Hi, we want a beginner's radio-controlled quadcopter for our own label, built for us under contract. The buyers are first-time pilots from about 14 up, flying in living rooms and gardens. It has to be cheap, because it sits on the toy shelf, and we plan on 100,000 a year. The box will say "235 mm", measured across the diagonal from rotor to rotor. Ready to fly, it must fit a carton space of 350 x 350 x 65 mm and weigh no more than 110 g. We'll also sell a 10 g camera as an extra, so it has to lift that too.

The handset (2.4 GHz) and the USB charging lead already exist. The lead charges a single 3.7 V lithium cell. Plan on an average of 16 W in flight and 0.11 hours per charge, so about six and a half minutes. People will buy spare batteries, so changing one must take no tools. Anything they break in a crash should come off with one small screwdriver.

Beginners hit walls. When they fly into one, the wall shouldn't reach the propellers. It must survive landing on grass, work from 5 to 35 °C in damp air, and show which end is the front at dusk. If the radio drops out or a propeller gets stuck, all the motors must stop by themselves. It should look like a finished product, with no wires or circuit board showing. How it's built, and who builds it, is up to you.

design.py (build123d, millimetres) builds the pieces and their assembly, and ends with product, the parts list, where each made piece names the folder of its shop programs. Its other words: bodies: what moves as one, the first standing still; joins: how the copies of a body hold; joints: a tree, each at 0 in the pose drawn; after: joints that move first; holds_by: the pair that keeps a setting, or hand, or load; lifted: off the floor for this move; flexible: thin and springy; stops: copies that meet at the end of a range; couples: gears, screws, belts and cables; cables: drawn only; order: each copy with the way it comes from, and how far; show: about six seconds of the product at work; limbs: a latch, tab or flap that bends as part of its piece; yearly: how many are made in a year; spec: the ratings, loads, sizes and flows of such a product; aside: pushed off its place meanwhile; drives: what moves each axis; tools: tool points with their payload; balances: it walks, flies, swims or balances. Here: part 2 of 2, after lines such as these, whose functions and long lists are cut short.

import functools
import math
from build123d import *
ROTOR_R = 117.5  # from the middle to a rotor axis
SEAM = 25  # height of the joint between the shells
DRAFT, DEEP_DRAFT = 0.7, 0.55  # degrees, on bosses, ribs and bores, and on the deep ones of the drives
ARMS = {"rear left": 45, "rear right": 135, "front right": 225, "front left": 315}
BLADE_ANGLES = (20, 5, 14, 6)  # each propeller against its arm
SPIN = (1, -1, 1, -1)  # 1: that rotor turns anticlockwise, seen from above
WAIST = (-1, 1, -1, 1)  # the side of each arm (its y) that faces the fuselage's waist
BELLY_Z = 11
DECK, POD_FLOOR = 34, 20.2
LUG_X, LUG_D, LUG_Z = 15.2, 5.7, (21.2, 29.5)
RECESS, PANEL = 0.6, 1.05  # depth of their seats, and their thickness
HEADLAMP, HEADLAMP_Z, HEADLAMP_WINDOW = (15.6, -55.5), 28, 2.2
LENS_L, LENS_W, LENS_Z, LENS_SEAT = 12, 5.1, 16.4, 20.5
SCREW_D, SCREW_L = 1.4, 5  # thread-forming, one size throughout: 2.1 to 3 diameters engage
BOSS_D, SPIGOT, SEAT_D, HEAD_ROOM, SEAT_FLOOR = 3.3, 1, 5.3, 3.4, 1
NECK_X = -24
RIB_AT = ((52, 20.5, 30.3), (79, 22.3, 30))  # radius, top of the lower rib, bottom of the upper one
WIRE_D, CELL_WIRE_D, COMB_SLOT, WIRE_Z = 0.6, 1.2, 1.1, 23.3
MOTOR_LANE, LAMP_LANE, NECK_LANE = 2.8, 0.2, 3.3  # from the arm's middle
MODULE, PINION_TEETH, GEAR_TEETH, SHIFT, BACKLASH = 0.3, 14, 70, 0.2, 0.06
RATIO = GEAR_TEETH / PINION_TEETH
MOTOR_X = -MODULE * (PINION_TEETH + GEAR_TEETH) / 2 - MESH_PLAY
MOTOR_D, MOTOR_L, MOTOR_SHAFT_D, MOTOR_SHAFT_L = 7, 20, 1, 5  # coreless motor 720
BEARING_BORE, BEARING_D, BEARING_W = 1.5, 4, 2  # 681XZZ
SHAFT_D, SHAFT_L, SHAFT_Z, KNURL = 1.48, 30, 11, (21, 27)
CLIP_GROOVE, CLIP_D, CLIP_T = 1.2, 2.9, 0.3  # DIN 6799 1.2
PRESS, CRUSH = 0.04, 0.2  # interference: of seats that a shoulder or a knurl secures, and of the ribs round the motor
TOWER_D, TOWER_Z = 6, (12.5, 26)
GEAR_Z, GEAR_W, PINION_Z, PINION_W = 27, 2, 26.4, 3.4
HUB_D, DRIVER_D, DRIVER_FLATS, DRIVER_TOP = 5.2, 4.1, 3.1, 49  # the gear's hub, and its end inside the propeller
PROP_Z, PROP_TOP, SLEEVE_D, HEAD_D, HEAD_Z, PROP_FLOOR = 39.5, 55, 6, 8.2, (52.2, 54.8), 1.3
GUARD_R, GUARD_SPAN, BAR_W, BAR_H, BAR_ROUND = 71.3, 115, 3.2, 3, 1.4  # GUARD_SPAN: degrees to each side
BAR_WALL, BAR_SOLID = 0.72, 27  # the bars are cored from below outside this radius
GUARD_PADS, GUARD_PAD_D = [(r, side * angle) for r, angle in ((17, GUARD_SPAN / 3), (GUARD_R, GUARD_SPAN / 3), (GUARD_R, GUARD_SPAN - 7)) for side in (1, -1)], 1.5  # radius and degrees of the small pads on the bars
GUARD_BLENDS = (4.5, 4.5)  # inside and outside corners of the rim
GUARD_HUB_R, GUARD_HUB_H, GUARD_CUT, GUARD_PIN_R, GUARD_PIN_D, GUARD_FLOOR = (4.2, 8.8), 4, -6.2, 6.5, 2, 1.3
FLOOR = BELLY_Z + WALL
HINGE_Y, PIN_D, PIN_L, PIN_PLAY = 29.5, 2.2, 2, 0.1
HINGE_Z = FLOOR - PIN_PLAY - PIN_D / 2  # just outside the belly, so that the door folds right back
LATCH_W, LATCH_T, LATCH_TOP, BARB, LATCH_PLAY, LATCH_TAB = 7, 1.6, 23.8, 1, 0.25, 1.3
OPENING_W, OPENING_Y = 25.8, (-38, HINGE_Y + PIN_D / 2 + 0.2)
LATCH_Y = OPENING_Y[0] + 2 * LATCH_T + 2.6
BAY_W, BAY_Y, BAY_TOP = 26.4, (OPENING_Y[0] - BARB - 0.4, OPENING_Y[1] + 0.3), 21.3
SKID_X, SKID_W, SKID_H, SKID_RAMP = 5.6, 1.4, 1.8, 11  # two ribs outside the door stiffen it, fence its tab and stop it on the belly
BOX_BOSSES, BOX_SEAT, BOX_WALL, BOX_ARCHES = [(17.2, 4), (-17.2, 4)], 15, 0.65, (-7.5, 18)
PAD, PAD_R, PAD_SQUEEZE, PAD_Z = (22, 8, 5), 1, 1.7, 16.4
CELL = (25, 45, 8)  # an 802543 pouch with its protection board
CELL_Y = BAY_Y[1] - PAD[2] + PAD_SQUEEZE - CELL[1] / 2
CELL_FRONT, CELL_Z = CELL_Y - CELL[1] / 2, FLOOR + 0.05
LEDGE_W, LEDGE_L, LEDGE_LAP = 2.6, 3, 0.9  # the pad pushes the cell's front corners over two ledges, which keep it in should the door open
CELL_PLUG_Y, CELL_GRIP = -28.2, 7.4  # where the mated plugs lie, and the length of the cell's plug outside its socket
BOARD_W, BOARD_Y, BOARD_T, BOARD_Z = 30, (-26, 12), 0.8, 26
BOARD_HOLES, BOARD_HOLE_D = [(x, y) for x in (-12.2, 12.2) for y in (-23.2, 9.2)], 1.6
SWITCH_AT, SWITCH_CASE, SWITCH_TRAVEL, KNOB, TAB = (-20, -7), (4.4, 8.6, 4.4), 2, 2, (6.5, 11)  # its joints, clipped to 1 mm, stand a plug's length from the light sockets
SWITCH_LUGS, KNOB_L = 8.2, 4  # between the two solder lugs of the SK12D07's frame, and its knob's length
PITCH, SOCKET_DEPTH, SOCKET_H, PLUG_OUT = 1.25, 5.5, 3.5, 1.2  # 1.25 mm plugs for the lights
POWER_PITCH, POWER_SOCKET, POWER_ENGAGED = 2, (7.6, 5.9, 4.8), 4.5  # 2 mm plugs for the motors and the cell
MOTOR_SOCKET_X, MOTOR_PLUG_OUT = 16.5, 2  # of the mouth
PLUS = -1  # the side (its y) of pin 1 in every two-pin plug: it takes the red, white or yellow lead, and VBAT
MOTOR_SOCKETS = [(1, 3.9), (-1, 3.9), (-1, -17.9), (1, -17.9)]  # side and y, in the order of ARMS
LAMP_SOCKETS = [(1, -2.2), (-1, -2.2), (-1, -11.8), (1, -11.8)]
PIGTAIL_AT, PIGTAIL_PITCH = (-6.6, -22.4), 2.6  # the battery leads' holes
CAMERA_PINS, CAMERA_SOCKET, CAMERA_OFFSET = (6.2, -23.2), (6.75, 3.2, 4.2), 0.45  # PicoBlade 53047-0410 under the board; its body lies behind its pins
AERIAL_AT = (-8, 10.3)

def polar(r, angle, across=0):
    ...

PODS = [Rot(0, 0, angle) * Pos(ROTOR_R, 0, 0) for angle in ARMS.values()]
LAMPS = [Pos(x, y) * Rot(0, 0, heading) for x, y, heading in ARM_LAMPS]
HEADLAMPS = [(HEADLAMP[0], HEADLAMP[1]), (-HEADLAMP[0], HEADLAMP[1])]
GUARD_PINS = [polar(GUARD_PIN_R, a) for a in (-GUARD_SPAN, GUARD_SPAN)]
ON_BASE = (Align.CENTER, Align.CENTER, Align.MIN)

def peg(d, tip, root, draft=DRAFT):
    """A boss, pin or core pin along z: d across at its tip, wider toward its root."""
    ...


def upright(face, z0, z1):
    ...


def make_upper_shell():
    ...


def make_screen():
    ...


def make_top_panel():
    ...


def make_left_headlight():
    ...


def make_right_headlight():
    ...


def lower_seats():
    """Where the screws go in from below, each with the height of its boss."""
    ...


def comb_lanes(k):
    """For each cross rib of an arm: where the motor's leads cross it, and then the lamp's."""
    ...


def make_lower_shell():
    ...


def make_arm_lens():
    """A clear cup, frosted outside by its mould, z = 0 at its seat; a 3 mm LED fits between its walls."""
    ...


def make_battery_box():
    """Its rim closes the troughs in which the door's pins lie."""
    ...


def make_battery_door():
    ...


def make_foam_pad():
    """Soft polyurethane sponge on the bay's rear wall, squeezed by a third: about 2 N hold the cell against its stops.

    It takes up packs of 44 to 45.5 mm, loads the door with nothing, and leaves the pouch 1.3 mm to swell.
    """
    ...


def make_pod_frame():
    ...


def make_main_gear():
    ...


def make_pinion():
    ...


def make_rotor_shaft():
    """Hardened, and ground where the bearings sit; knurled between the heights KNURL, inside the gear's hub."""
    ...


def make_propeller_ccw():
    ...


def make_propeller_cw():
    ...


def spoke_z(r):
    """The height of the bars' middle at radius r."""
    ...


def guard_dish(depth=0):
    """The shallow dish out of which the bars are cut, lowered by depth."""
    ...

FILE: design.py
def guard_plan(inset=0):
    """Rim and spokes seen from above; with an inset, the channel under them."""
    half, root = BAR_W / 2 - inset, BAR_SOLID if inset else GUARD_PIN_R
    with BuildSketch() as plan:
        Circle(GUARD_R + half)
        Polygon((0, 0), polar(90, -GUARD_SPAN), (90, -120), (90, 120), polar(90, GUARD_SPAN), align=None, mode=Mode.INTERSECT)
        Circle(GUARD_R - half, mode=Mode.SUBTRACT)
        with PolarLocations((root + GUARD_R + 5) / 2, 4, -GUARD_SPAN, 8 / 3 * GUARD_SPAN):
            SlotOverall(GUARD_R + 5 - root, 2 * half)
        Circle(GUARD_R + half, mode=Mode.INTERSECT)
        fillet([v for v in plan.vertices() if abs(math.hypot(v.X, v.Y) - GUARD_R + half) < 0.01], GUARD_BLENDS[0] + inset)
        fillet([v for v in plan.vertices() if abs(math.hypot(v.X, v.Y) - GUARD_R - half) < 0.01 and abs(v.Y) > 60], GUARD_BLENDS[1] - inset)
    return plan.face()


def guard_bars(inset=0):
    """Rim and spokes, rounded on top; with an inset, the channel under them."""
    with BuildPart() as bars:
        add(upright(guard_plan(inset), DECK - 1, PROP_TOP))
        add(guard_dish(inset * 1.15), mode=Mode.INTERSECT)
        tops = [face for face in bars.faces() if face.normal_at().Z > 0.5]
        sides = [edge for face in bars.faces() if abs(face.normal_at().Z) < 0.01 for edge in face.edges()]
        fillet([edge for face in tops for edge in face.edges() if edge in sides], BAR_ROUND - inset)
    return bars.part


def make_guard():
    inner, outer = GUARD_HUB_R
    with BuildPart() as guard:
        add(guard_bars())
        for r, angle in GUARD_PADS:
            with Locations(polar(r, angle)):
                add(peg(GUARD_PAD_D, spoke_z(r) + BAR_H / 2 + (0.45 if r == GUARD_R else 0.15), spoke_z(r)))
        add(guard_bars(BAR_WALL), mode=Mode.SUBTRACT)
        with BuildPart() as hub:
            with BuildSketch(Plane.XY.offset(DECK)) as ring:
                Circle(outer)
                Circle(inner, mode=Mode.SUBTRACT)
                with Locations((-outer, 0)):  # open toward the arm, so that it passes the gear's hub
                    Rectangle(2 * (outer + GUARD_CUT), 2 * outer, mode=Mode.SUBTRACT)
                    Rectangle(2 * outer, 6.4, mode=Mode.SUBTRACT)
            extrude(amount=GUARD_HUB_H, taper=DRAFT)
            fillet(hub.edges().group_by(Axis.Z)[-1], 0.45)
            with BuildSketch(Plane.XY.offset(DECK)):  # cored from below
                for side in (1, -1):
                    for start, end in ((70, 84),):
                        SlotArc(Edge.make_three_point_arc(*(polar(GUARD_PIN_R, side * a) for a in (start, (start + end) / 2, end))), 2.8)
            extrude(amount=GUARD_HUB_H - 1.1, mode=Mode.SUBTRACT)
        with Locations(*GUARD_PINS):
            add(peg(GUARD_PIN_D, DECK + GUARD_HUB_H, DECK), mode=Mode.SUBTRACT)
        with Locations((GUARD_PIN_R, 0)):
            add(peg(SCREW_D + 0.2, DECK, DECK + GUARD_FLOOR), mode=Mode.SUBTRACT)
            add(peg(2.95, DECK + GUARD_FLOOR, DECK + GUARD_HUB_H), mode=Mode.SUBTRACT)
    return guard.part


# ================================================================ Flight board
def make_flight_board():
    with BuildPart() as board:
        with BuildSketch() as plan:
            with Locations((0, sum(BOARD_Y) / 2)):
                Rectangle(BOARD_W, BOARD_Y[1] - BOARD_Y[0])
            with Locations((-BOARD_W / 2, SWITCH_AT[1])):  # tab for the power switch
                Rectangle(2 * TAB[0], TAB[1])
            fillet(plan.vertices(), 1)
            with Locations(*BOARD_HOLES):
                Circle(BOARD_HOLE_D / 2, mode=Mode.SUBTRACT)
        extrude(amount=BOARD_T)
    return board.part


# ================================================================ Bought parts
def make_motor_can():
    """z = 0 at its front face."""
    with BuildPart() as can:
        add(peg(MOTOR_D, 0, -MOTOR_L, 0))
        chamfer(can.edges().filter_by(GeomType.CIRCLE), 0.2)
        add(peg(MOTOR_SHAFT_D + 0.04, 0, 2 - MOTOR_L, 0), mode=Mode.SUBTRACT)
    return can.part


def make_motor_shaft():
    with BuildPart() as shaft:
        add(peg(MOTOR_SHAFT_D, MOTOR_SHAFT_L, 2.05 - MOTOR_L, 0))
    return shaft.part


def bearing_band(d, balls):
    """A ring's room, with the track of its balls."""
    return peg(d, 0, BEARING_W, 0) + peg(balls, 0.6, BEARING_W - 0.6, 0)


def make_bearing_outer_ring():
    with BuildPart() as ring:
        Cylinder(BEARING_D / 2, BEARING_W, align=ON_BASE)
        add(bearing_band(2.64, 3.34), mode=Mode.SUBTRACT)
        add([peg(3.4, 0, 0.1, 0), peg(3.4, BEARING_W - 0.1, BEARING_W, 0)], mode=Mode.SUBTRACT)  # the shields lie below its faces
    return ring.part


def make_bearing_inner_ring():
    with BuildPart() as ring:
        add(bearing_band(2.6, 3.3))
        Cylinder(BEARING_BORE / 2, BEARING_W, align=ON_BASE, mode=Mode.SUBTRACT)
    return ring.part


def make_circlip():
    with BuildPart() as clip:
        with BuildSketch():
            Circle(CLIP_D / 2)
            Circle(CLIP_GROOVE / 2, mode=Mode.SUBTRACT)
            Polygon((0, 0.5), (-0.5, 0.5), (-2, 1), (-2, -1), (-0.5, -0.5), (0, -0.5), align=None, mode=Mode.SUBTRACT)
        extrude(amount=CLIP_T)
    return clip.part


def make_screw(d=SCREW_D, length=SCREW_L, head=2.7, height=1.16):
    with BuildPart() as screw:
        with BuildSketch(Plane.XZ):
            Polygon((0, -length), (0.15, -length), (d / 2, 0.8 * d - length), (d / 2, 0), (head / 2, 0), (head / 2, 0.58 * height), (0.35 * head, height), (0, height), align=None)
        revolve(axis=Axis.Z)
        with Locations((0, 0, height)):  # cross recess
            Box(0.55 * head, 0.35, 1.2, mode=Mode.SUBTRACT)
            Box(0.35, 0.55 * head, 1.2, mode=Mode.SUBTRACT)
    return screw.part


LED_LEG = (1.25, 4)  # from the middle, and length


def make_led():
    with BuildPart() as led:
        Cylinder(1.5, 5.16, align=ON_BASE)
        fillet(led.edges().sort_by(Axis.Z)[-1], 1.45)
        Cylinder(1.9, 1, align=ON_BASE)
        with Locations((LED_LEG[0], 0, -LED_LEG[1]), (-LED_LEG[0], 0, -LED_LEG[1])):
            Box(0.5, 0.5, LED_LEG[1], align=ON_BASE)
    return led.part


def make_cell():
    with BuildPart() as cell:
        Box(*CELL, align=ON_BASE)
        fillet(cell.edges().filter_by(Axis.Y), 1.5)
    return cell.part


def plug_body(ways, play):
    """A 1.25 mm plug along x with its keying rib, as it lies in its socket."""
    width = (ways - 1) * PITCH + 1.85
    with BuildPart() as plug:
        with Locations((-3, 0, 0.45 - play)):
            Box(3 + PLUG_OUT, width + 2 * play, 2.1 + 2 * play, align=(Align.MIN, Align.CENTER, Align.MIN))
            Box(3, 0.8 + 2 * play, 2.5 + 2 * play, align=(Align.MIN, Align.CENTER, Align.MIN))
    return plug.part


def socket(ways):
    """Its mouth at x = 0, its base on z = 0."""
    with BuildPart() as shroud:
        Box(SOCKET_DEPTH, (ways - 1) * PITCH + 3, SOCKET_H, align=(Align.MAX, Align.CENTER, Align.MIN))
        add(plug_body(ways, -PRESS / 4), mode=Mode.SUBTRACT)
    return shroud.part


def make_socket():
    return socket(2)


def make_plug():
    return plug_body(2, 0)


def make_four_way_socket():
    return socket(4)


def make_four_way_plug():
    return plug_body(4, 0)


def make_camera_socket():
    """It hangs under z = 0, its mouth downward."""
    width, depth, height = CAMERA_SOCKET
    with BuildPart() as shroud:
        Box(*CAMERA_SOCKET, align=(Align.CENTER, Align.CENTER, Align.MAX))
        with Locations((0, 0, -height)):
            Box(width - 1.1, depth - 1, 3, align=ON_BASE, mode=Mode.SUBTRACT)
    return shroud.part


def power_plug(out, play=0):
    """A 2 mm plug along x with its keying rib, as it lies in its socket; it stands out of the mouth by out."""
    _, width, height = POWER_SOCKET
    with BuildPart() as plug:
        with Locations((-POWER_ENGAGED, 0, height / 2)):
            Box(POWER_ENGAGED + out, width - 1.1 + 2 * play, height - 1.8 + 2 * play, align=(Align.MIN, Align.CENTER, Align.CENTER))
            Box(POWER_ENGAGED, 1.2 + 2 * play, height / 2 - 0.45 + play, align=(Align.MIN, Align.CENTER, Align.MIN))
    return plug.part


def make_motor_plug():
    return power_plug(MOTOR_PLUG_OUT)


def make_power_socket():
    """Its mouth at x = 0, its base on z = 0."""
    with BuildPart() as shroud:
        Box(*POWER_SOCKET, align=(Align.MAX, Align.CENTER, Align.MIN))
        add(power_plug(1, -PRESS / 4), mode=Mode.SUBTRACT)
    return shroud.part


def make_cell_plug():
    with BuildPart() as plug:
        add(power_plug(CELL_GRIP))
        with Locations(*[(CELL_GRIP - x, 0) for x in (0, 2.4, 4.8)]):  # ribs for finger and thumb
            Box(1, *POWER_SOCKET[1:], align=(Align.MAX, Align.CENTER, Align.MIN))
    return plug.part


def make_switch_knob():
    with BuildPart() as knob:
        Box(2.4, 4, 2.8)
        Box(SWITCH_CASE[0] / 2 + KNOB_L, KNOB, KNOB, align=(Align.MAX, Align.CENTER, Align.CENTER))
    return knob.part


def make_switch_case():
    with BuildPart() as case:
        Box(*SWITCH_CASE)
        Box(2.5, 4.2 + SWITCH_TRAVEL, 2.9, mode=Mode.SUBTRACT)
        Box(4, 2 + SWITCH_TRAVEL, 2.1, align=(Align.MAX, Align.CENTER, Align.CENTER), mode=Mode.SUBTRACT)
    return case.part


# ================================================================ Places
BOARD_TOP = BOARD_Z + BOARD_T
UPSIDE_DOWN = Rot(180, 0, 0)
ROTORS = [place * Rot(0, 0, angle) for place, angle in zip(PODS, BLADE_ANGLES)]
MOTORS = [place * Pos(MOTOR_X, 0, SEAM) for place in PODS]
PINIONS = [place * Pos(MOTOR_X, 0, PINION_Z) * Rot(0, 0, 180 / PINION_TEETH - RATIO * angle) for place, angle in zip(PODS, BLADE_ANGLES)]
BEARINGS = [place * Pos(0, 0, z) for place in PODS for z in (TOWER_Z[0], TOWER_Z[1] - BEARING_W)]
ARM_LEDS = [place * Pos(0, 0, LENS_SEAT + PANEL + 1) * UPSIDE_DOWN for place in LAMPS]
HEAD_LEDS = [Pos(x, y, HEADLAMP_Z) for x, y in HEADLAMPS]
MOTOR_PLUGS = [Pos(side * MOTOR_SOCKET_X, y, BOARD_TOP) * Rot(0, 0, 90 - 90 * side) for side, y in MOTOR_SOCKETS]
LAMP_PLUGS = [Pos(side * BOARD_W / 2, y, BOARD_TOP) * Rot(0, 0, 90 - 90 * side) for side, y in LAMP_SOCKETS]
HEAD_SOCKET = Pos(0, BOARD_Y[0], BOARD_TOP) * Rot(0, 0, -90)
CELL_PLUG = Plane(origin=(0, CELL_PLUG_Y - POWER_SOCKET[2] / 2, CELL_Z + POWER_SOCKET[1] / 2), x_dir=(-1, 0, 0), z_dir=(0, 1, 0)).location
PAD_PLACE = Pos(0, BAY_Y[1], FLOOR) * Rot(90 + DRAFT, 0, 0) * Pos(0, PAD_Z - FLOOR)
SWITCH = Pos(*SWITCH_AT, BOARD_Z - SWITCH_CASE[2] / 2)
SHELL_SCREWS = [Pos(*at, top - SPIGOT - SEAT_FLOOR) * UPSIDE_DOWN for at, top in lower_seats() if top == SEAM] + [place * Pos(LUG_X, 0, SEAM - SPIGOT - SEAT_FLOOR) * UPSIDE_DOWN for place in PODS]

if __name__ == "__main__":
    frame, gear, pinion, shaft, guard, lens = make_pod_frame(), make_main_gear(), make_pinion(), make_rotor_shaft(), make_guard(), make_arm_lens()
    ccw, cw, can, spindle, clip = make_propeller_ccw(), make_propeller_cw(), make_motor_can(), make_motor_shaft(), make_circlip()
    outer_ring, inner_ring, screw, led = make_bearing_outer_ring(), make_bearing_inner_ring(), make_screw(), make_led()
    two_way, plug, power_socket, motor_plug = make_socket(), make_plug(), make_power_socket(), make_motor_plug()
    assembly = Compound(children=[
        Location() * make_lower_shell(),  # Lower shell-1
        Location() * make_upper_shell(),  # Upper shell-1
        Location() * make_screen(),  # Screen-1
        Location() * make_top_panel(),  # Top panel-1
        Location() * make_left_headlight(),  # Left headlight-1
        Location() * make_right_headlight(),  # Right headlight-1
        *[place * led for place in HEAD_LEDS],  # White LED
        *[place * Pos(0, 0, LENS_SEAT) * lens for place in LAMPS],  # Arm lens
        *[place * led for place in ARM_LEDS[:2]],  # Red LED
        *[place * led for place in ARM_LEDS[2:]],  # Green LED
        *[place * screw for place in SHELL_SCREWS],  # Shell screw
        Location() * make_battery_box(),  # Battery box-1
        Location() * make_battery_door(),  # Battery door-1
        *[Pos(*at, BOX_SEAT - SPIGOT - SEAT_FLOOR) * UPSIDE_DOWN * screw for at in BOX_BOSSES],  # Box screw
        PAD_PLACE * make_foam_pad(),  # Foam pad-1
        Pos(0, CELL_Y, CELL_Z) * make_cell(),  # Cell-1
        CELL_PLUG * make_cell_plug(),  # Cell plug-1
        CELL_PLUG * make_power_socket(),  # Cell socket-1
        Pos(0, 0, BOARD_Z) * make_flight_board(),  # Flight board-1
        *[Pos(*at, BOARD_TOP) * screw for at in BOARD_HOLES],  # Board screw
        *[place * two_way for place in LAMP_PLUGS],  # Socket
        *[place * plug for place in LAMP_PLUGS],  # Plug
        *[place * power_socket for place in MOTOR_PLUGS],  # Motor socket
        *[place * motor_plug for place in MOTOR_PLUGS],  # Motor plug
        HEAD_SOCKET * make_four_way_socket(),  # Headlight socket-1
        HEAD_SOCKET * make_four_way_plug(),  # Headlight plug-1
        Pos(CAMERA_PINS[0], CAMERA_PINS[1] + CAMERA_OFFSET, BOARD_Z) * make_camera_socket(),  # Camera socket-1
        SWITCH * make_switch_case(),  # Power switch-1
        SWITCH * Pos(0, -SWITCH_TRAVEL / 2) * make_switch_knob(),  # Switch knob-1
        *[place * frame for place in PODS],  # Pod frame
        *[place * can for place in MOTORS],  # Motor
        *[place * spindle for place in MOTORS],  # Motor shaft
        *[place * pinion for place in PINIONS],  # Pinion
        *[place * outer_ring for place in BEARINGS],  # Bearing outer ring
        *[place * inner_ring for place in BEARINGS],  # Bearing inner ring
        *[place * Pos(0, 0, SHAFT_Z) * shaft for place in ROTORS],  # Rotor shaft
        *[place * Pos(0, 0, TOWER_Z[0] - CLIP_T) * clip for place in PODS],  # Circlip
        *[place * gear for place in ROTORS],  # Main gear
        *[place * ccw for place in ROTORS[0::2]],  # Anticlockwise propeller
        *[place * cw for place in ROTORS[1::2]],  # Clockwise propeller
        *[place * Pos(0, 0, DRIVER_TOP + PROP_FLOOR) * screw for place in ROTORS],  # Propeller screw
        *[place * guard for place in PODS],  # Guard
        *[place * Pos(GUARD_PIN_R, 0, DECK + GUARD_FLOOR) * screw for place in PODS],  # Guard screw
    ])


# ================================================================ Wiring
def spot(place, x=0, y=0, z=0):
    return (place * Pos(x, y, z)).position


def heading(place, x=0, y=0, z=0):
    return spot(place, x, y, z) - spot(place)


def lead(d, colour, points):
    """A wire through points; each is a place, or a place and a direction."""
    places = [Vector(p[0]) if len(tuple(p)) == 2 else Vector(p) for p in points]
    ways = [Vector(p[1]) if len(tuple(p)) == 2 else (places[k] - places[k - 1]).normalized() + (places[k + 1] - places[k]).normalized() for k, p in enumerate(points)]
    return {"d": d, "finish": f"{colour} plastic", "through": [["frame", [round(v, 2) for v in p], [round(v, 3) for v in w.normalized()]] for p, w in zip(places, ways)]}


UP, DOWN = (0, 0, 1), (0, 0, -1)
PAIR = COMB_SLOT / 4  # from a pair's middle to each lead


def from_plug(place, across):
    return (spot(place, PLUG_OUT, across, 1.5), heading(place, 1))


def from_power_plug(place, s, out):
    return (spot(place, out, s * POWER_PITCH / 2, POWER_SOCKET[2] / 2), heading(place, math.copysign(1, out)))


def in_comb(k, r, lane):
    """Two points that lead straight through a slot at radius r."""
    return [(spot(PODS[k], r - ROTOR_R + x, lane, WIRE_Z), heading(PODS[k], 1)) for x in (-0.8, 0.8)]


def elbow(corner, way_in, way_out, radius):
    """A round bend of 90 degrees, in place of a sharp one at corner."""
    u, v = Vector(way_in), Vector(way_out)
    centre = Vector(corner) + (v - u) * radius
    return [(centre + (u * s - v * c) * radius, u * c + v * s) for c, s in (polar(1, angle) for angle in (0, 45, 90))]


def motor_lead(k, s, colour):
    """From its plug, past the root boss, through both combs, beside the neck boss, and down its channel in the foot."""
    pod_at, (side, y) = PODS[k], MOTOR_SOCKETS[k]
    out, shift, lane = heading(pod_at, 1), s * PAIR, s * PAIR * side
    root = [(22.2 - 2 * lane, 8 + lane, 28.6), (28.5 - lane, 17.5 + lane, 25)] if y > 0 else [(23 + 1.5 * lane, -21 + 1.5 * lane, 28.4), (31.5 + lane, -27.2 + lane, 25)]
    first, second = (in_comb(k, r, lanes[0] + shift) for (r, *_), lanes in zip(RIB_AT, comb_lanes(k)))
    lamp = (spot(pod_at, -50, WAIST[k] * MOTOR_LANE + shift, WIRE_Z), out)
    down = spot(pod_at, MOTOR_X - 3.05, NECK_LANE + shift)
    inward, radius = heading(pod_at, 1, -2.2).normalized(), 2.1 + shift
    foot = [*in_comb(k, ROTOR_R + NECK_X, NECK_LANE + shift), *elbow(down + Vector(0, 0, WIRE_Z), out, DOWN, 1.9)]
    low, up = Vector(0, 0, 4.2 - radius), down + inward * 2 * radius
    tail = [*elbow(down + low, DOWN, inward, radius), *elbow(up + low, inward, UP, radius)[1:], (up + Vector(0, 0, SEAM - MOTOR_L), UP)]
    return lead(WIRE_D, colour, [from_power_plug(MOTOR_PLUGS[k], s, MOTOR_PLUG_OUT), *[(side * x, y, z) for x, y, z in root], *first, lamp, *second, *foot, *tail])


def lamp_lead(k, s, colour):
    """From its plug, under the motor's leads, through the first comb, and down onto one leg of the LED."""
    side, y = LAMP_SOCKETS[k]
    lane = s * PAIR * side
    root = [(20 - 1.5 * lane, 2.2 + lane, 27.8), (21.5 - lane, 10, 25.4), (28.5 - lane, 20.3 + lane, WIRE_Z)] if y > SWITCH_AT[1] else [(20.2 + 1.5 * lane, -15.5 + lane, 28), (22.5 + lane, -21.5 + lane, 25.8), (30.8 + lane, -29.6 + lane, WIRE_Z + 0.3)]
    leg = spot(ARM_LEDS[k], s * LED_LEG[0], -s * PAIR, -LED_LEG[1])
    radius = 2.6 + 0.7 * s
    down = elbow(leg + Vector(0, 0, radius), heading(LAMPS[k], 1), DOWN, radius)
    return lead(WIRE_D, colour, [from_plug(LAMP_PLUGS[k], s * PITCH / 2), *[(side * x, y, z) for x, y, z in root], *in_comb(k, RIB_AT[0][0], comb_lanes(k)[0][1] + s * PAIR), *down])


def headlight_lead(k, s, colour):
    """Over the battery box, down into the nose and up to one leg of the LED; the outer pins carry VBAT."""
    side = 1 - 2 * k
    leg = spot(HEAD_LEDS[k], side * s * LED_LEG[0], 0, -LED_LEG[1])
    return lead(WIRE_D, colour, [from_plug(HEAD_SOCKET, side * (1 + s / 2) * PITCH), (side * (8 + 0.6 * s), -39, 25.5), *elbow(leg + Vector(0, 0, -2), (0, -1, 0), UP, 2)])


CELL_BEND = 3 * CELL_WIRE_D


def cell_lead(s, colour):
    """The cell's own leads, about 30 mm long, in a loop to its plug."""
    tail, way = from_power_plug(CELL_PLUG, s, CELL_GRIP)
    y, x = CELL_FRONT - CELL_BEND, tail.X - CELL_BEND - 0.2
    return lead(CELL_WIRE_D, colour, [*elbow((9.3, y, tail.Z), (0, -1, 0), (-1, 0, 0), CELL_BEND), *elbow((x, y, tail.Z), (-1, 0, 0), (0, -1, 0), CELL_BEND), *elbow((x, tail.Y, tail.Z), (0, -1, 0), -way, CELL_BEND)[1:], (tail, -way)])


def pigtail(s, colour):
    """The board's battery leads, about 45 mm long, held to it by a dab of hot glue: their socket lifts 25 mm out of the bay, to be plugged by hand."""
    tail, way = from_power_plug(CELL_PLUG, s, -POWER_SOCKET[0])
    x, y, z = PIGTAIL_AT[0] + s * PIGTAIL_PITCH / 2, PIGTAIL_AT[1], BAY_TOP - 2 + 0.7 * s
    loop = Vector(tail.X, -21.3 + 0.7 * s, z)
    across = (tail - loop).normalized()
    radius = (tail - loop).length / 2
    turn = [*elbow(loop + way * radius, way, across, radius), *elbow(tail + way * radius, across, -way, radius)[1:]]
    return lead(CELL_WIRE_D, colour, [((x, y, BOARD_Z), DOWN), *elbow((x, y, z), DOWN, (0, -1, 0), CELL_BEND), *elbow((x, y - 8.1 + 0.7 * s, z), (0, -1, 0), way, CELL_BEND), *turn])


# ================================================================ Product
def copies(name, count, first=1):
    return [f"{name}-{n}" for n in range(first, first + count)]


def moulded(folder, material, finish):
    return {"folder": folder, "material": material, "finish": finish}


def rounded(point):
    return [round(v, 3) for v in point]


BLACK, ORANGE = "#1d1d1f plastic", "#ea5514 plastic"
MOTOR = "coreless brushed DC motor 720, 7 x 20 mm, 3.7 V 1.5 A, 50000 rpm, sold in pairs: clockwise (red plus, blue minus) and anticlockwise (white plus, black minus)"
BEARING = "ball bearing 681XZZ 1.5 x 4 x 2"
SLIDE_SWITCH = "slide switch SK12D07, right angle, with detent, 0.5 A"
PROPELLERS = ["Anticlockwise propeller-1", "Clockwise propeller-1", "Anticlockwise propeller-2", "Clockwise propeller-2"]
LATCH_ANGLE = 8
DOOR_ANGLE = round(180 - math.degrees(math.asin((SKID_H - 2 * (BELLY_Z - HINGE_Z)) / SKID_RAMP)), 1)  # the skids lie on the belly
DOOR_OPEN = dict.fromkeys(("Battery door-1", "latch"), [0, 0, -40])
TOP_SOCKETS = copies("Socket", 4) + copies("Motor socket", 4) + ["Headlight socket-1"]
EACH = list(enumerate(ARMS, 1))


def drive_steps(n):
    lower, upper = 2 * n - 1, 2 * n
    return [
        {"group": f"motor {n}", "steps": [{"put": [f"Motor-{n}", f"Motor shaft-{n}"]}, {"put": [f"Pinion-{n}"], "from": UP, "travel": 8}]},
        {"group": f"gear {n}", "steps": [{"put": [f"Main gear-{n}"]}, {"put": [f"Rotor shaft-{n}"], "from": DOWN, "travel": 18}]},
        {"group": f"drive {n}", "steps": [
            {"put": [f"Pod frame-{n}"]},
            {"put": [f"Bearing outer ring-{lower}", f"Bearing inner ring-{lower}"], "from": DOWN, "travel": 16},
            {"put": [f"Bearing outer ring-{upper}", f"Bearing inner ring-{upper}"], "from": UP, "travel": 5},
            {"put": [f"@motor {n}"], "from": UP, "travel": 25},
            {"put": [f"@gear {n}"], "from": UP, "travel": 22},
            {"put": [f"Circlip-{n}"], "from": rounded(heading(PODS[n - 1], 1)), "travel": 20}]},
    ]


product = {
    "name": "Toy quadcopter, 235 mm, with geared rotors and guards",
    "yearly": 100000,
    "pieces": {
        "Upper shell": moulded("upper_shell", "ABS", BLACK),
        "Lower shell": moulded("lower_shell", "ABS", BLACK),
        "Screen": moulded("screen", "ABS", "#8c8c8c plastic"),
        "Top panel": moulded("top_panel", "ABS", ORANGE),
        "Left headlight": moulded("left_headlight", "PC", "#9c9c9c plastic"),
        "Right headlight": moulded("right_headlight", "PC", "#9c9c9c plastic"),
        "Arm lens": moulded("arm_lens", "PC", "clear"),
        "Battery box": moulded("battery_box", "PA6", BLACK),
        "Battery door": moulded("battery_door", "ABS", BLACK),
        "Foam pad": {"folder": "foam_pad", "material": "foam", "finish": "dark grey foam"},
        "Pod frame": moulded("pod_frame", "PA6", BLACK),
        "Main gear": moulded("main_gear", "acetal (POM)", BLACK),
        "Pinion": moulded("pinion", "PA6", "white plastic"),
        "Rotor shaft": {"folder": "rotor_shaft", "material": "stainless steel 420", "finish": "stainless steel"},
        "Anticlockwise propeller": moulded("propeller_ccw", "PP", ORANGE),
        "Clockwise propeller": moulded("propeller_cw", "PP", ORANGE),
        "Guard": moulded("guard", "PP", BLACK),
        "Flight board": {"folder": "flight_board", "material": "FR4", "finish": "green plastic"},
        # Motors 1 and 3 are the clockwise ones, 2 and 4 the anticlockwise ones
        "Motor": {"bought": MOTOR, "finish": "nickel", "material": "steel", "grams": 3.05},
        "Motor shaft": {"bought": MOTOR, "finish": "steel", "material": "steel", "grams": 0.15},
        "Bearing outer ring": {"bought": BEARING, "finish": "steel", "material": "steel", "grams": 0.08},
        "Bearing inner ring": {"bought": BEARING, "finish": "steel", "material": "steel", "grams": 0.04},
        "Circlip": {"bought": "E-clip DIN 6799 1.2", "finish": "blackened steel", "material": "spring steel", "grams": 0.01, "flexible": True},
        "Cell": {"bought": "lithium polymer battery 802543, 45 long as a pack, 3.7 V 500 mAh 20C, with a protection circuit (10 A) that carries its own thermistor", "finish": "aluminium", "grams": 14},
        "Cell plug": {"bought": "in-line battery plug, 2 mm pitch, two solid pins, keyed, 9 A, 15 A peak", "finish": "white plastic", "material": "PA6", "grams": 0.25},
        "Cell socket": {"bought": "in-line battery socket on a pigtail, 2 mm pitch, two solid pins, keyed, 9 A, 15 A peak", "finish": "white plastic", "material": "PA6", "grams": 0.2},
        "Motor socket": {"bought": "socket, 2 mm pitch, two solid pins, keyed, side entry, 4.5 A", "finish": "white plastic", "material": "PA6", "grams": 0.15},
        "Motor plug": {"bought": "plug, 2 mm pitch, two-pin, keyed, 4.5 A", "finish": "white plastic", "material": "PA6", "grams": 0.08},
        "Socket": {"bought": "socket, 1.25 mm, two-pin, keyed, side entry, 1 A", "finish": "white plastic", "material": "PA6", "grams": 0.05},
        "Plug": {"bought": "plug, 1.25 mm, two-pin, keyed, 1 A", "finish": "white plastic", "material": "PA6", "grams": 0.03},
        "Headlight socket": {"bought": "socket, 1.25 mm, four-pin, keyed, side entry, 1 A", "finish": "white plastic", "material": "PA6", "grams": 0.09},
        "Headlight plug": {"bought": "plug, 1.25 mm, four-pin, keyed, 1 A", "finish": "white plastic", "material": "PA6", "grams": 0.06},
        "Camera socket": {"bought": "socket, 1.25 mm, four-pin, keyed, top entry, 1 A", "finish": "white plastic", "material": "PA6", "grams": 0.09},
        "Power switch": {"bought": SLIDE_SWITCH, "finish": "nickel", "material": "steel", "grams": 0.3},
        "Switch knob": {"bought": SLIDE_SWITCH, "finish": "black plastic", "material": "PA6", "grams": 0.06},
        "White LED": {"bought": "LED 3", "finish": "clear"},
        "Red LED": {"bought": "LED 3", "finish": "red plastic"},
        "Green LED": {"bought": "LED 3", "finish": "green plastic"},
        **{f"{use} screw": {"bought": f"TAPPING {SCREW_D}x{SCREW_L}"} for use in ("Shell", "Box", "Board", "Propeller", "Guard")},
    },
    "bodies": {
        "frame": ["Lower shell-1"],
        **{f"{arm} rotor": [f"Main gear-{n}", f"Rotor shaft-{n}", f"Circlip-{n}", PROPELLERS[n - 1], f"Propeller screw-{n}", *copies("Bearing inner ring", 2, 2 * n - 1)] for n, arm in EACH},
        **{f"{arm} motor": [f"Motor shaft-{n}", f"Pinion-{n}"] for n, arm in EACH},
        "door": ["Battery door-1"],
        "knob": ["Switch knob-1"],
    },
    "joins": [
        # Two-sided tape holds the foam pad, solvent cement the panels and lenses, hot glue the LEDs.
        *[[name, "Upper shell-1", "glue"] for name in ("Screen-1", "Top panel-1", "Left headlight-1", "Right headlight-1")],
        *[[name, "Lower shell-1", "glue"] for name in copies("Arm lens", 4) + copies("White LED", 2)],
        *[[lamp, name, "glue"] for lamp, name in zip(copies("Red LED", 2) + copies("Green LED", 2), copies("Arm lens", 4))],
        ["Foam pad-1", "Battery box-1", "glue"],
        *[[name, "Flight board-1", "solder"] for name in TOP_SOCKETS + ["Camera socket-1", "Power switch-1"]],
        *[[a, b, "press"] for a, b in zip(copies("Plug", 4) + copies("Motor plug", 4) + ["Headlight plug-1", "Cell plug-1"], TOP_SOCKETS + ["Cell socket-1"])],
        *[[f"{a}-{n}", f"{b}-{n}", "press"] for n, _ in EACH for a, b in (("Motor", "Pod frame"), ("Pinion", "Motor shaft"), ("Main gear", "Rotor shaft"))],
        *[[f"Circlip-{n}", f"Rotor shaft-{n}", "snap"] for n, _ in EACH],
        *[[ring, f"Pod frame-{n}", "press"] for n, _ in EACH for ring in copies("Bearing outer ring", 2, 2 * n - 1)],
    ],
    "joints": [
        *[{"name": f"{arm} rotor", "type": "hinge", "on": "frame", "moves": f"{arm} rotor", "at": rounded(spot(PODS[n - 1], z=GEAR_Z)), "axis": UP} for n, arm in EACH],
        *[{"name": f"{arm} motor", "type": "hinge", "on": "frame", "moves": f"{arm} motor", "at": rounded(spot(MOTORS[n - 1])), "axis": UP} for n, arm in EACH],
        # The door is opened with the craft on its back, and folds out of the hands' way; 5 N on its tip then put 13 N on each pin.
        {"name": "door", "type": "hinge", "on": "frame", "moves": "door", "at": [0, HINGE_Y, HINGE_Z], "axis": [1, 0, 0], "range": [0, DOOR_ANGLE], "after": {"latch": LATCH_ANGLE}, "lifted": True, "holds_by": ["Battery door-1", "Lower shell-1"]},
        # The switch is on at 0.
        {"name": "power", "type": "slide", "on": "frame", "moves": "knob", "at": rounded(spot(SWITCH)), "axis": [0, 1, 0], "range": [0, SWITCH_TRAVEL], "holds_by": ["Switch knob-1", "Power switch-1"]},
    ],
    "limbs": [{"name": "latch", "of": "Battery door-1", "box": [[-LATCH_W / 2 - 0.1, OPENING_Y[0] - BARB - 0.3, BELLY_Z - 2], [LATCH_W / 2 + 0.1, LATCH_Y - LATCH_T - 0.65, LATCH_TOP - LATCH_T - 0.05]], "at": [0, LATCH_Y - 1.5 * LATCH_T - 1.1, LATCH_TOP - LATCH_T - 0.05], "axis": [1, 0, 0], "range": [0, LATCH_ANGLE]}],
    "stops": [
        {"joint": "door", "at": 0, "between": ["Battery door-1", "Battery box-1"]},
        {"joint": "door", "at": DOOR_ANGLE, "between": ["Battery door-1", "Lower shell-1"]},
        *[{"joint": "power", "at": at, "between": ["Switch knob-1", "Power switch-1"]} for at in (0, SWITCH_TRAVEL)],
    ],
    "couples": [{"follows": f"{arm} motor", "drive": f"{arm} rotor", "ratio": -RATIO, "between": [f"Pinion-{n}", f"Main gear-{n}"]} for n, arm in EACH],
    # At 3.7 V a motor gives 1 mN m at 33,500 rpm and 3 mN m stalled; 5 to 1 at 86 % makes 4.2 mN m at 6,700 rpm, and 12.9 stalled.
    # With Q6 in the motors' return a rotor then lifts 38 g (30 g when the cell has sagged to 3.2 V); the craft hovers at 5,400 rpm.
    "drives": [{"joint": f"{arm} rotor", "by": [f"Motor-{n}", f"Motor shaft-{n}"], "rated": 0.0042, "peak": 0.0129, "speed": 40200} for n, arm in EACH],
    "tools": [{"on": "Lower shell-1", "at": [0, OPENING_Y[0] - 4, BELLY_Z], "payload_kg": 0.01}],  # the optional camera; its holder is left off
    "balances": True,

    # Rail VBAT, 3.7 V from the cell through its plug and the pigtail at J1: 3 to 4.3 A in flight, 6 A at full thrust.
    #   Motors 1 to 4, 1.5 A each and up to 4.3 A blocked: sockets J2 to J5 (4.5 A), MOSFETs Q1 to Q4 (7 A), diodes D1 to D4.
    #     All sockets have VBAT on pin 1, so each motor turns as it is marked, and against its rotor.
    #     The motors' common return runs through Q6 (12 A, 10 milliohms), which opens at every stop, and the shunt R16. The pulses start in turn, so the step at each start is that motor's current:
    #     the processor ramps them to keep the sum under 8 A, and cuts all four when the mean current of one stays for 0.3 s
    #     over 0.6 A for each volt of the cell, which it reads on the divider R1, R2 (a blocked rotor).
    #     It also cuts them when a start shows no step: that motor's transistor has failed, or its lead is off.
    #     Behind this, the cell's protection opens at 10 A within milliseconds.
    #   Arm lights, 8 mA each: the smaller sockets J6 to J9; headlights: J10; yellow leads to the anodes; all switched by Q5.
    # Rail VSW, behind the power switch SW1 (0.35 A at most; no motor or lamp current passes it): the regulator, and the camera on J11.
    # Rail +3V0, 40 mA from the regulator U4: processor U1, inertial sensor U2, radio U3 with its aerial.
    # There are no brakes or encoders. With the switch off, or the radio lost, the gates are pulled down and all motors stop.
    "cables": [
        *[motor_lead(k, s, colour) for k in range(4) for s, colour in zip((PLUS, -PLUS), ("red", "blue") if SPIN[k] > 0 else ("white", "black"))],
        *[lamp_lead(k, s, colour) for k in range(4) for s, colour in ((PLUS, "yellow"), (-PLUS, "black"))],
        *[headlight_lead(k, s, colour) for k in range(2) for s, colour in ((1, "yellow"), (-1, "black"))],
        *[wire(s, colour) for wire in (cell_lead, pigtail) for s, colour in ((PLUS, "red"), (-PLUS, "black"))],
        lead(WIRE_D, "grey", [((*AERIAL_AT, BOARD_TOP), UP), ((AERIAL_AT[0], AERIAL_AT[1] - 9, BOARD_TOP + 15), (0, -1, 0)), ((AERIAL_AT[0], AERIAL_AT[1] - 20, BOARD_TOP + 15), (0, -1, 0))]),  # quarter-wave aerial
    ],
    "order": [
        *[step for n, _ in EACH for step in drive_steps(n)],
        {"group": "box", "steps": [{"put": ["Battery box-1"]}, {"put": ["Foam pad-1"], "path": [[0, -2, 0], [0, 0, -12]]}]},
        {"group": "board", "steps": [
            {"put": ["Flight board-1"]},
            {"put": TOP_SOCKETS, "from": UP, "travel": 6},
            {"put": ["Camera socket-1"], "from": DOWN, "travel": 8},
            {"put": ["Power switch-1", "Switch knob-1"], "from": DOWN, "travel": 8}]},
        {"group": "top", "steps": [
            {"put": ["Upper shell-1"]},
            {"put": ["Screen-1", "Top panel-1", "Left headlight-1", "Right headlight-1"], "from": UP, "travel": 25}]},
        {"group": "battery plugs", "steps": [{"put": ["Cell socket-1"]}, {"put": ["Cell plug-1"], "from": [-1, 0, 0], "travel": 6}]},
        {"put": ["Lower shell-1"]},
        {"put": copies("Arm lens", 4), "from": UP, "travel": 12},
        {"put": copies("Red LED", 2) + copies("Green LED", 2) + copies("White LED", 2), "from": UP, "travel": 12},
        {"put": ["Battery door-1"], "from": UP, "travel": 22},
        {"put": ["@box"], "from": UP, "travel": 16},
        {"put": copies("Box screw", 2), "from": DOWN, "travel": 10},
        {"put": ["@board"], "from": UP, "travel": 12},
        {"put": copies("Board screw", 4), "from": UP, "travel": 10},
        *[{"put": [f"@drive {n}"], "from": UP, "travel": 30} for n, _ in EACH],
        *[{"put": [f"{name}-{n}" for n, (at, _) in enumerate(MOTOR_SOCKETS, 1) if at == side], "path": [[way * side, 0, 0], [0, 0, 10]]} for side in (1, -1) for name, way in (("Plug", 3.1), ("Motor plug", 5))],
        {"put": ["Headlight plug-1"], "path": [[0, -4, 0], [0, 0, 10]]},
        {"put": ["@top"], "from": UP, "travel": 30},
        {"put": copies("Shell screw", len(SHELL_SCREWS)), "from": DOWN, "travel": 32},
        {"put": copies("Guard", 4), "from": UP, "travel": 22},
        {"put": copies("Guard screw", 4), "from": UP, "travel": 25},
        {"put": PROPELLERS, "from": UP, "travel": 16},
        {"put": copies("Propeller screw", 4), "from": UP, "travel": 12},
        # The cell goes in last, squeezing the pad to pass the ledges; its plug is mated outside the bay and tucked in after it. The door is swung open, not moved aside
        {"put": ["Cell-1"], "path": [[0, LEDGE_LAP + 0.2, 0], [0, 0, -14]], "aside": DOOR_OPEN},
        {"put": ["@battery plugs"], "from": DOWN, "travel": 14, "aside": DOOR_OPEN},
    ],
    "show": [
        {"light": True, "seconds": 0.5},
        *[{"move": {f"{arm} rotor": spin * turn for arm, spin, turn in zip(ARMS, SPIN, turns)}, "seconds": 1.4, "steady": True} for turns in ((720,) * 4, (2160, 2160, 1800, 1800), (3600, 3240, 3240, 2880), (4680, 4320, 4320, 3960))],
    ],
    "spec": {"grams": 94, "size": [310, 310, PROP_TOP], "volts": 3.7, "watts": 16, "run_hours": 0.11},
}
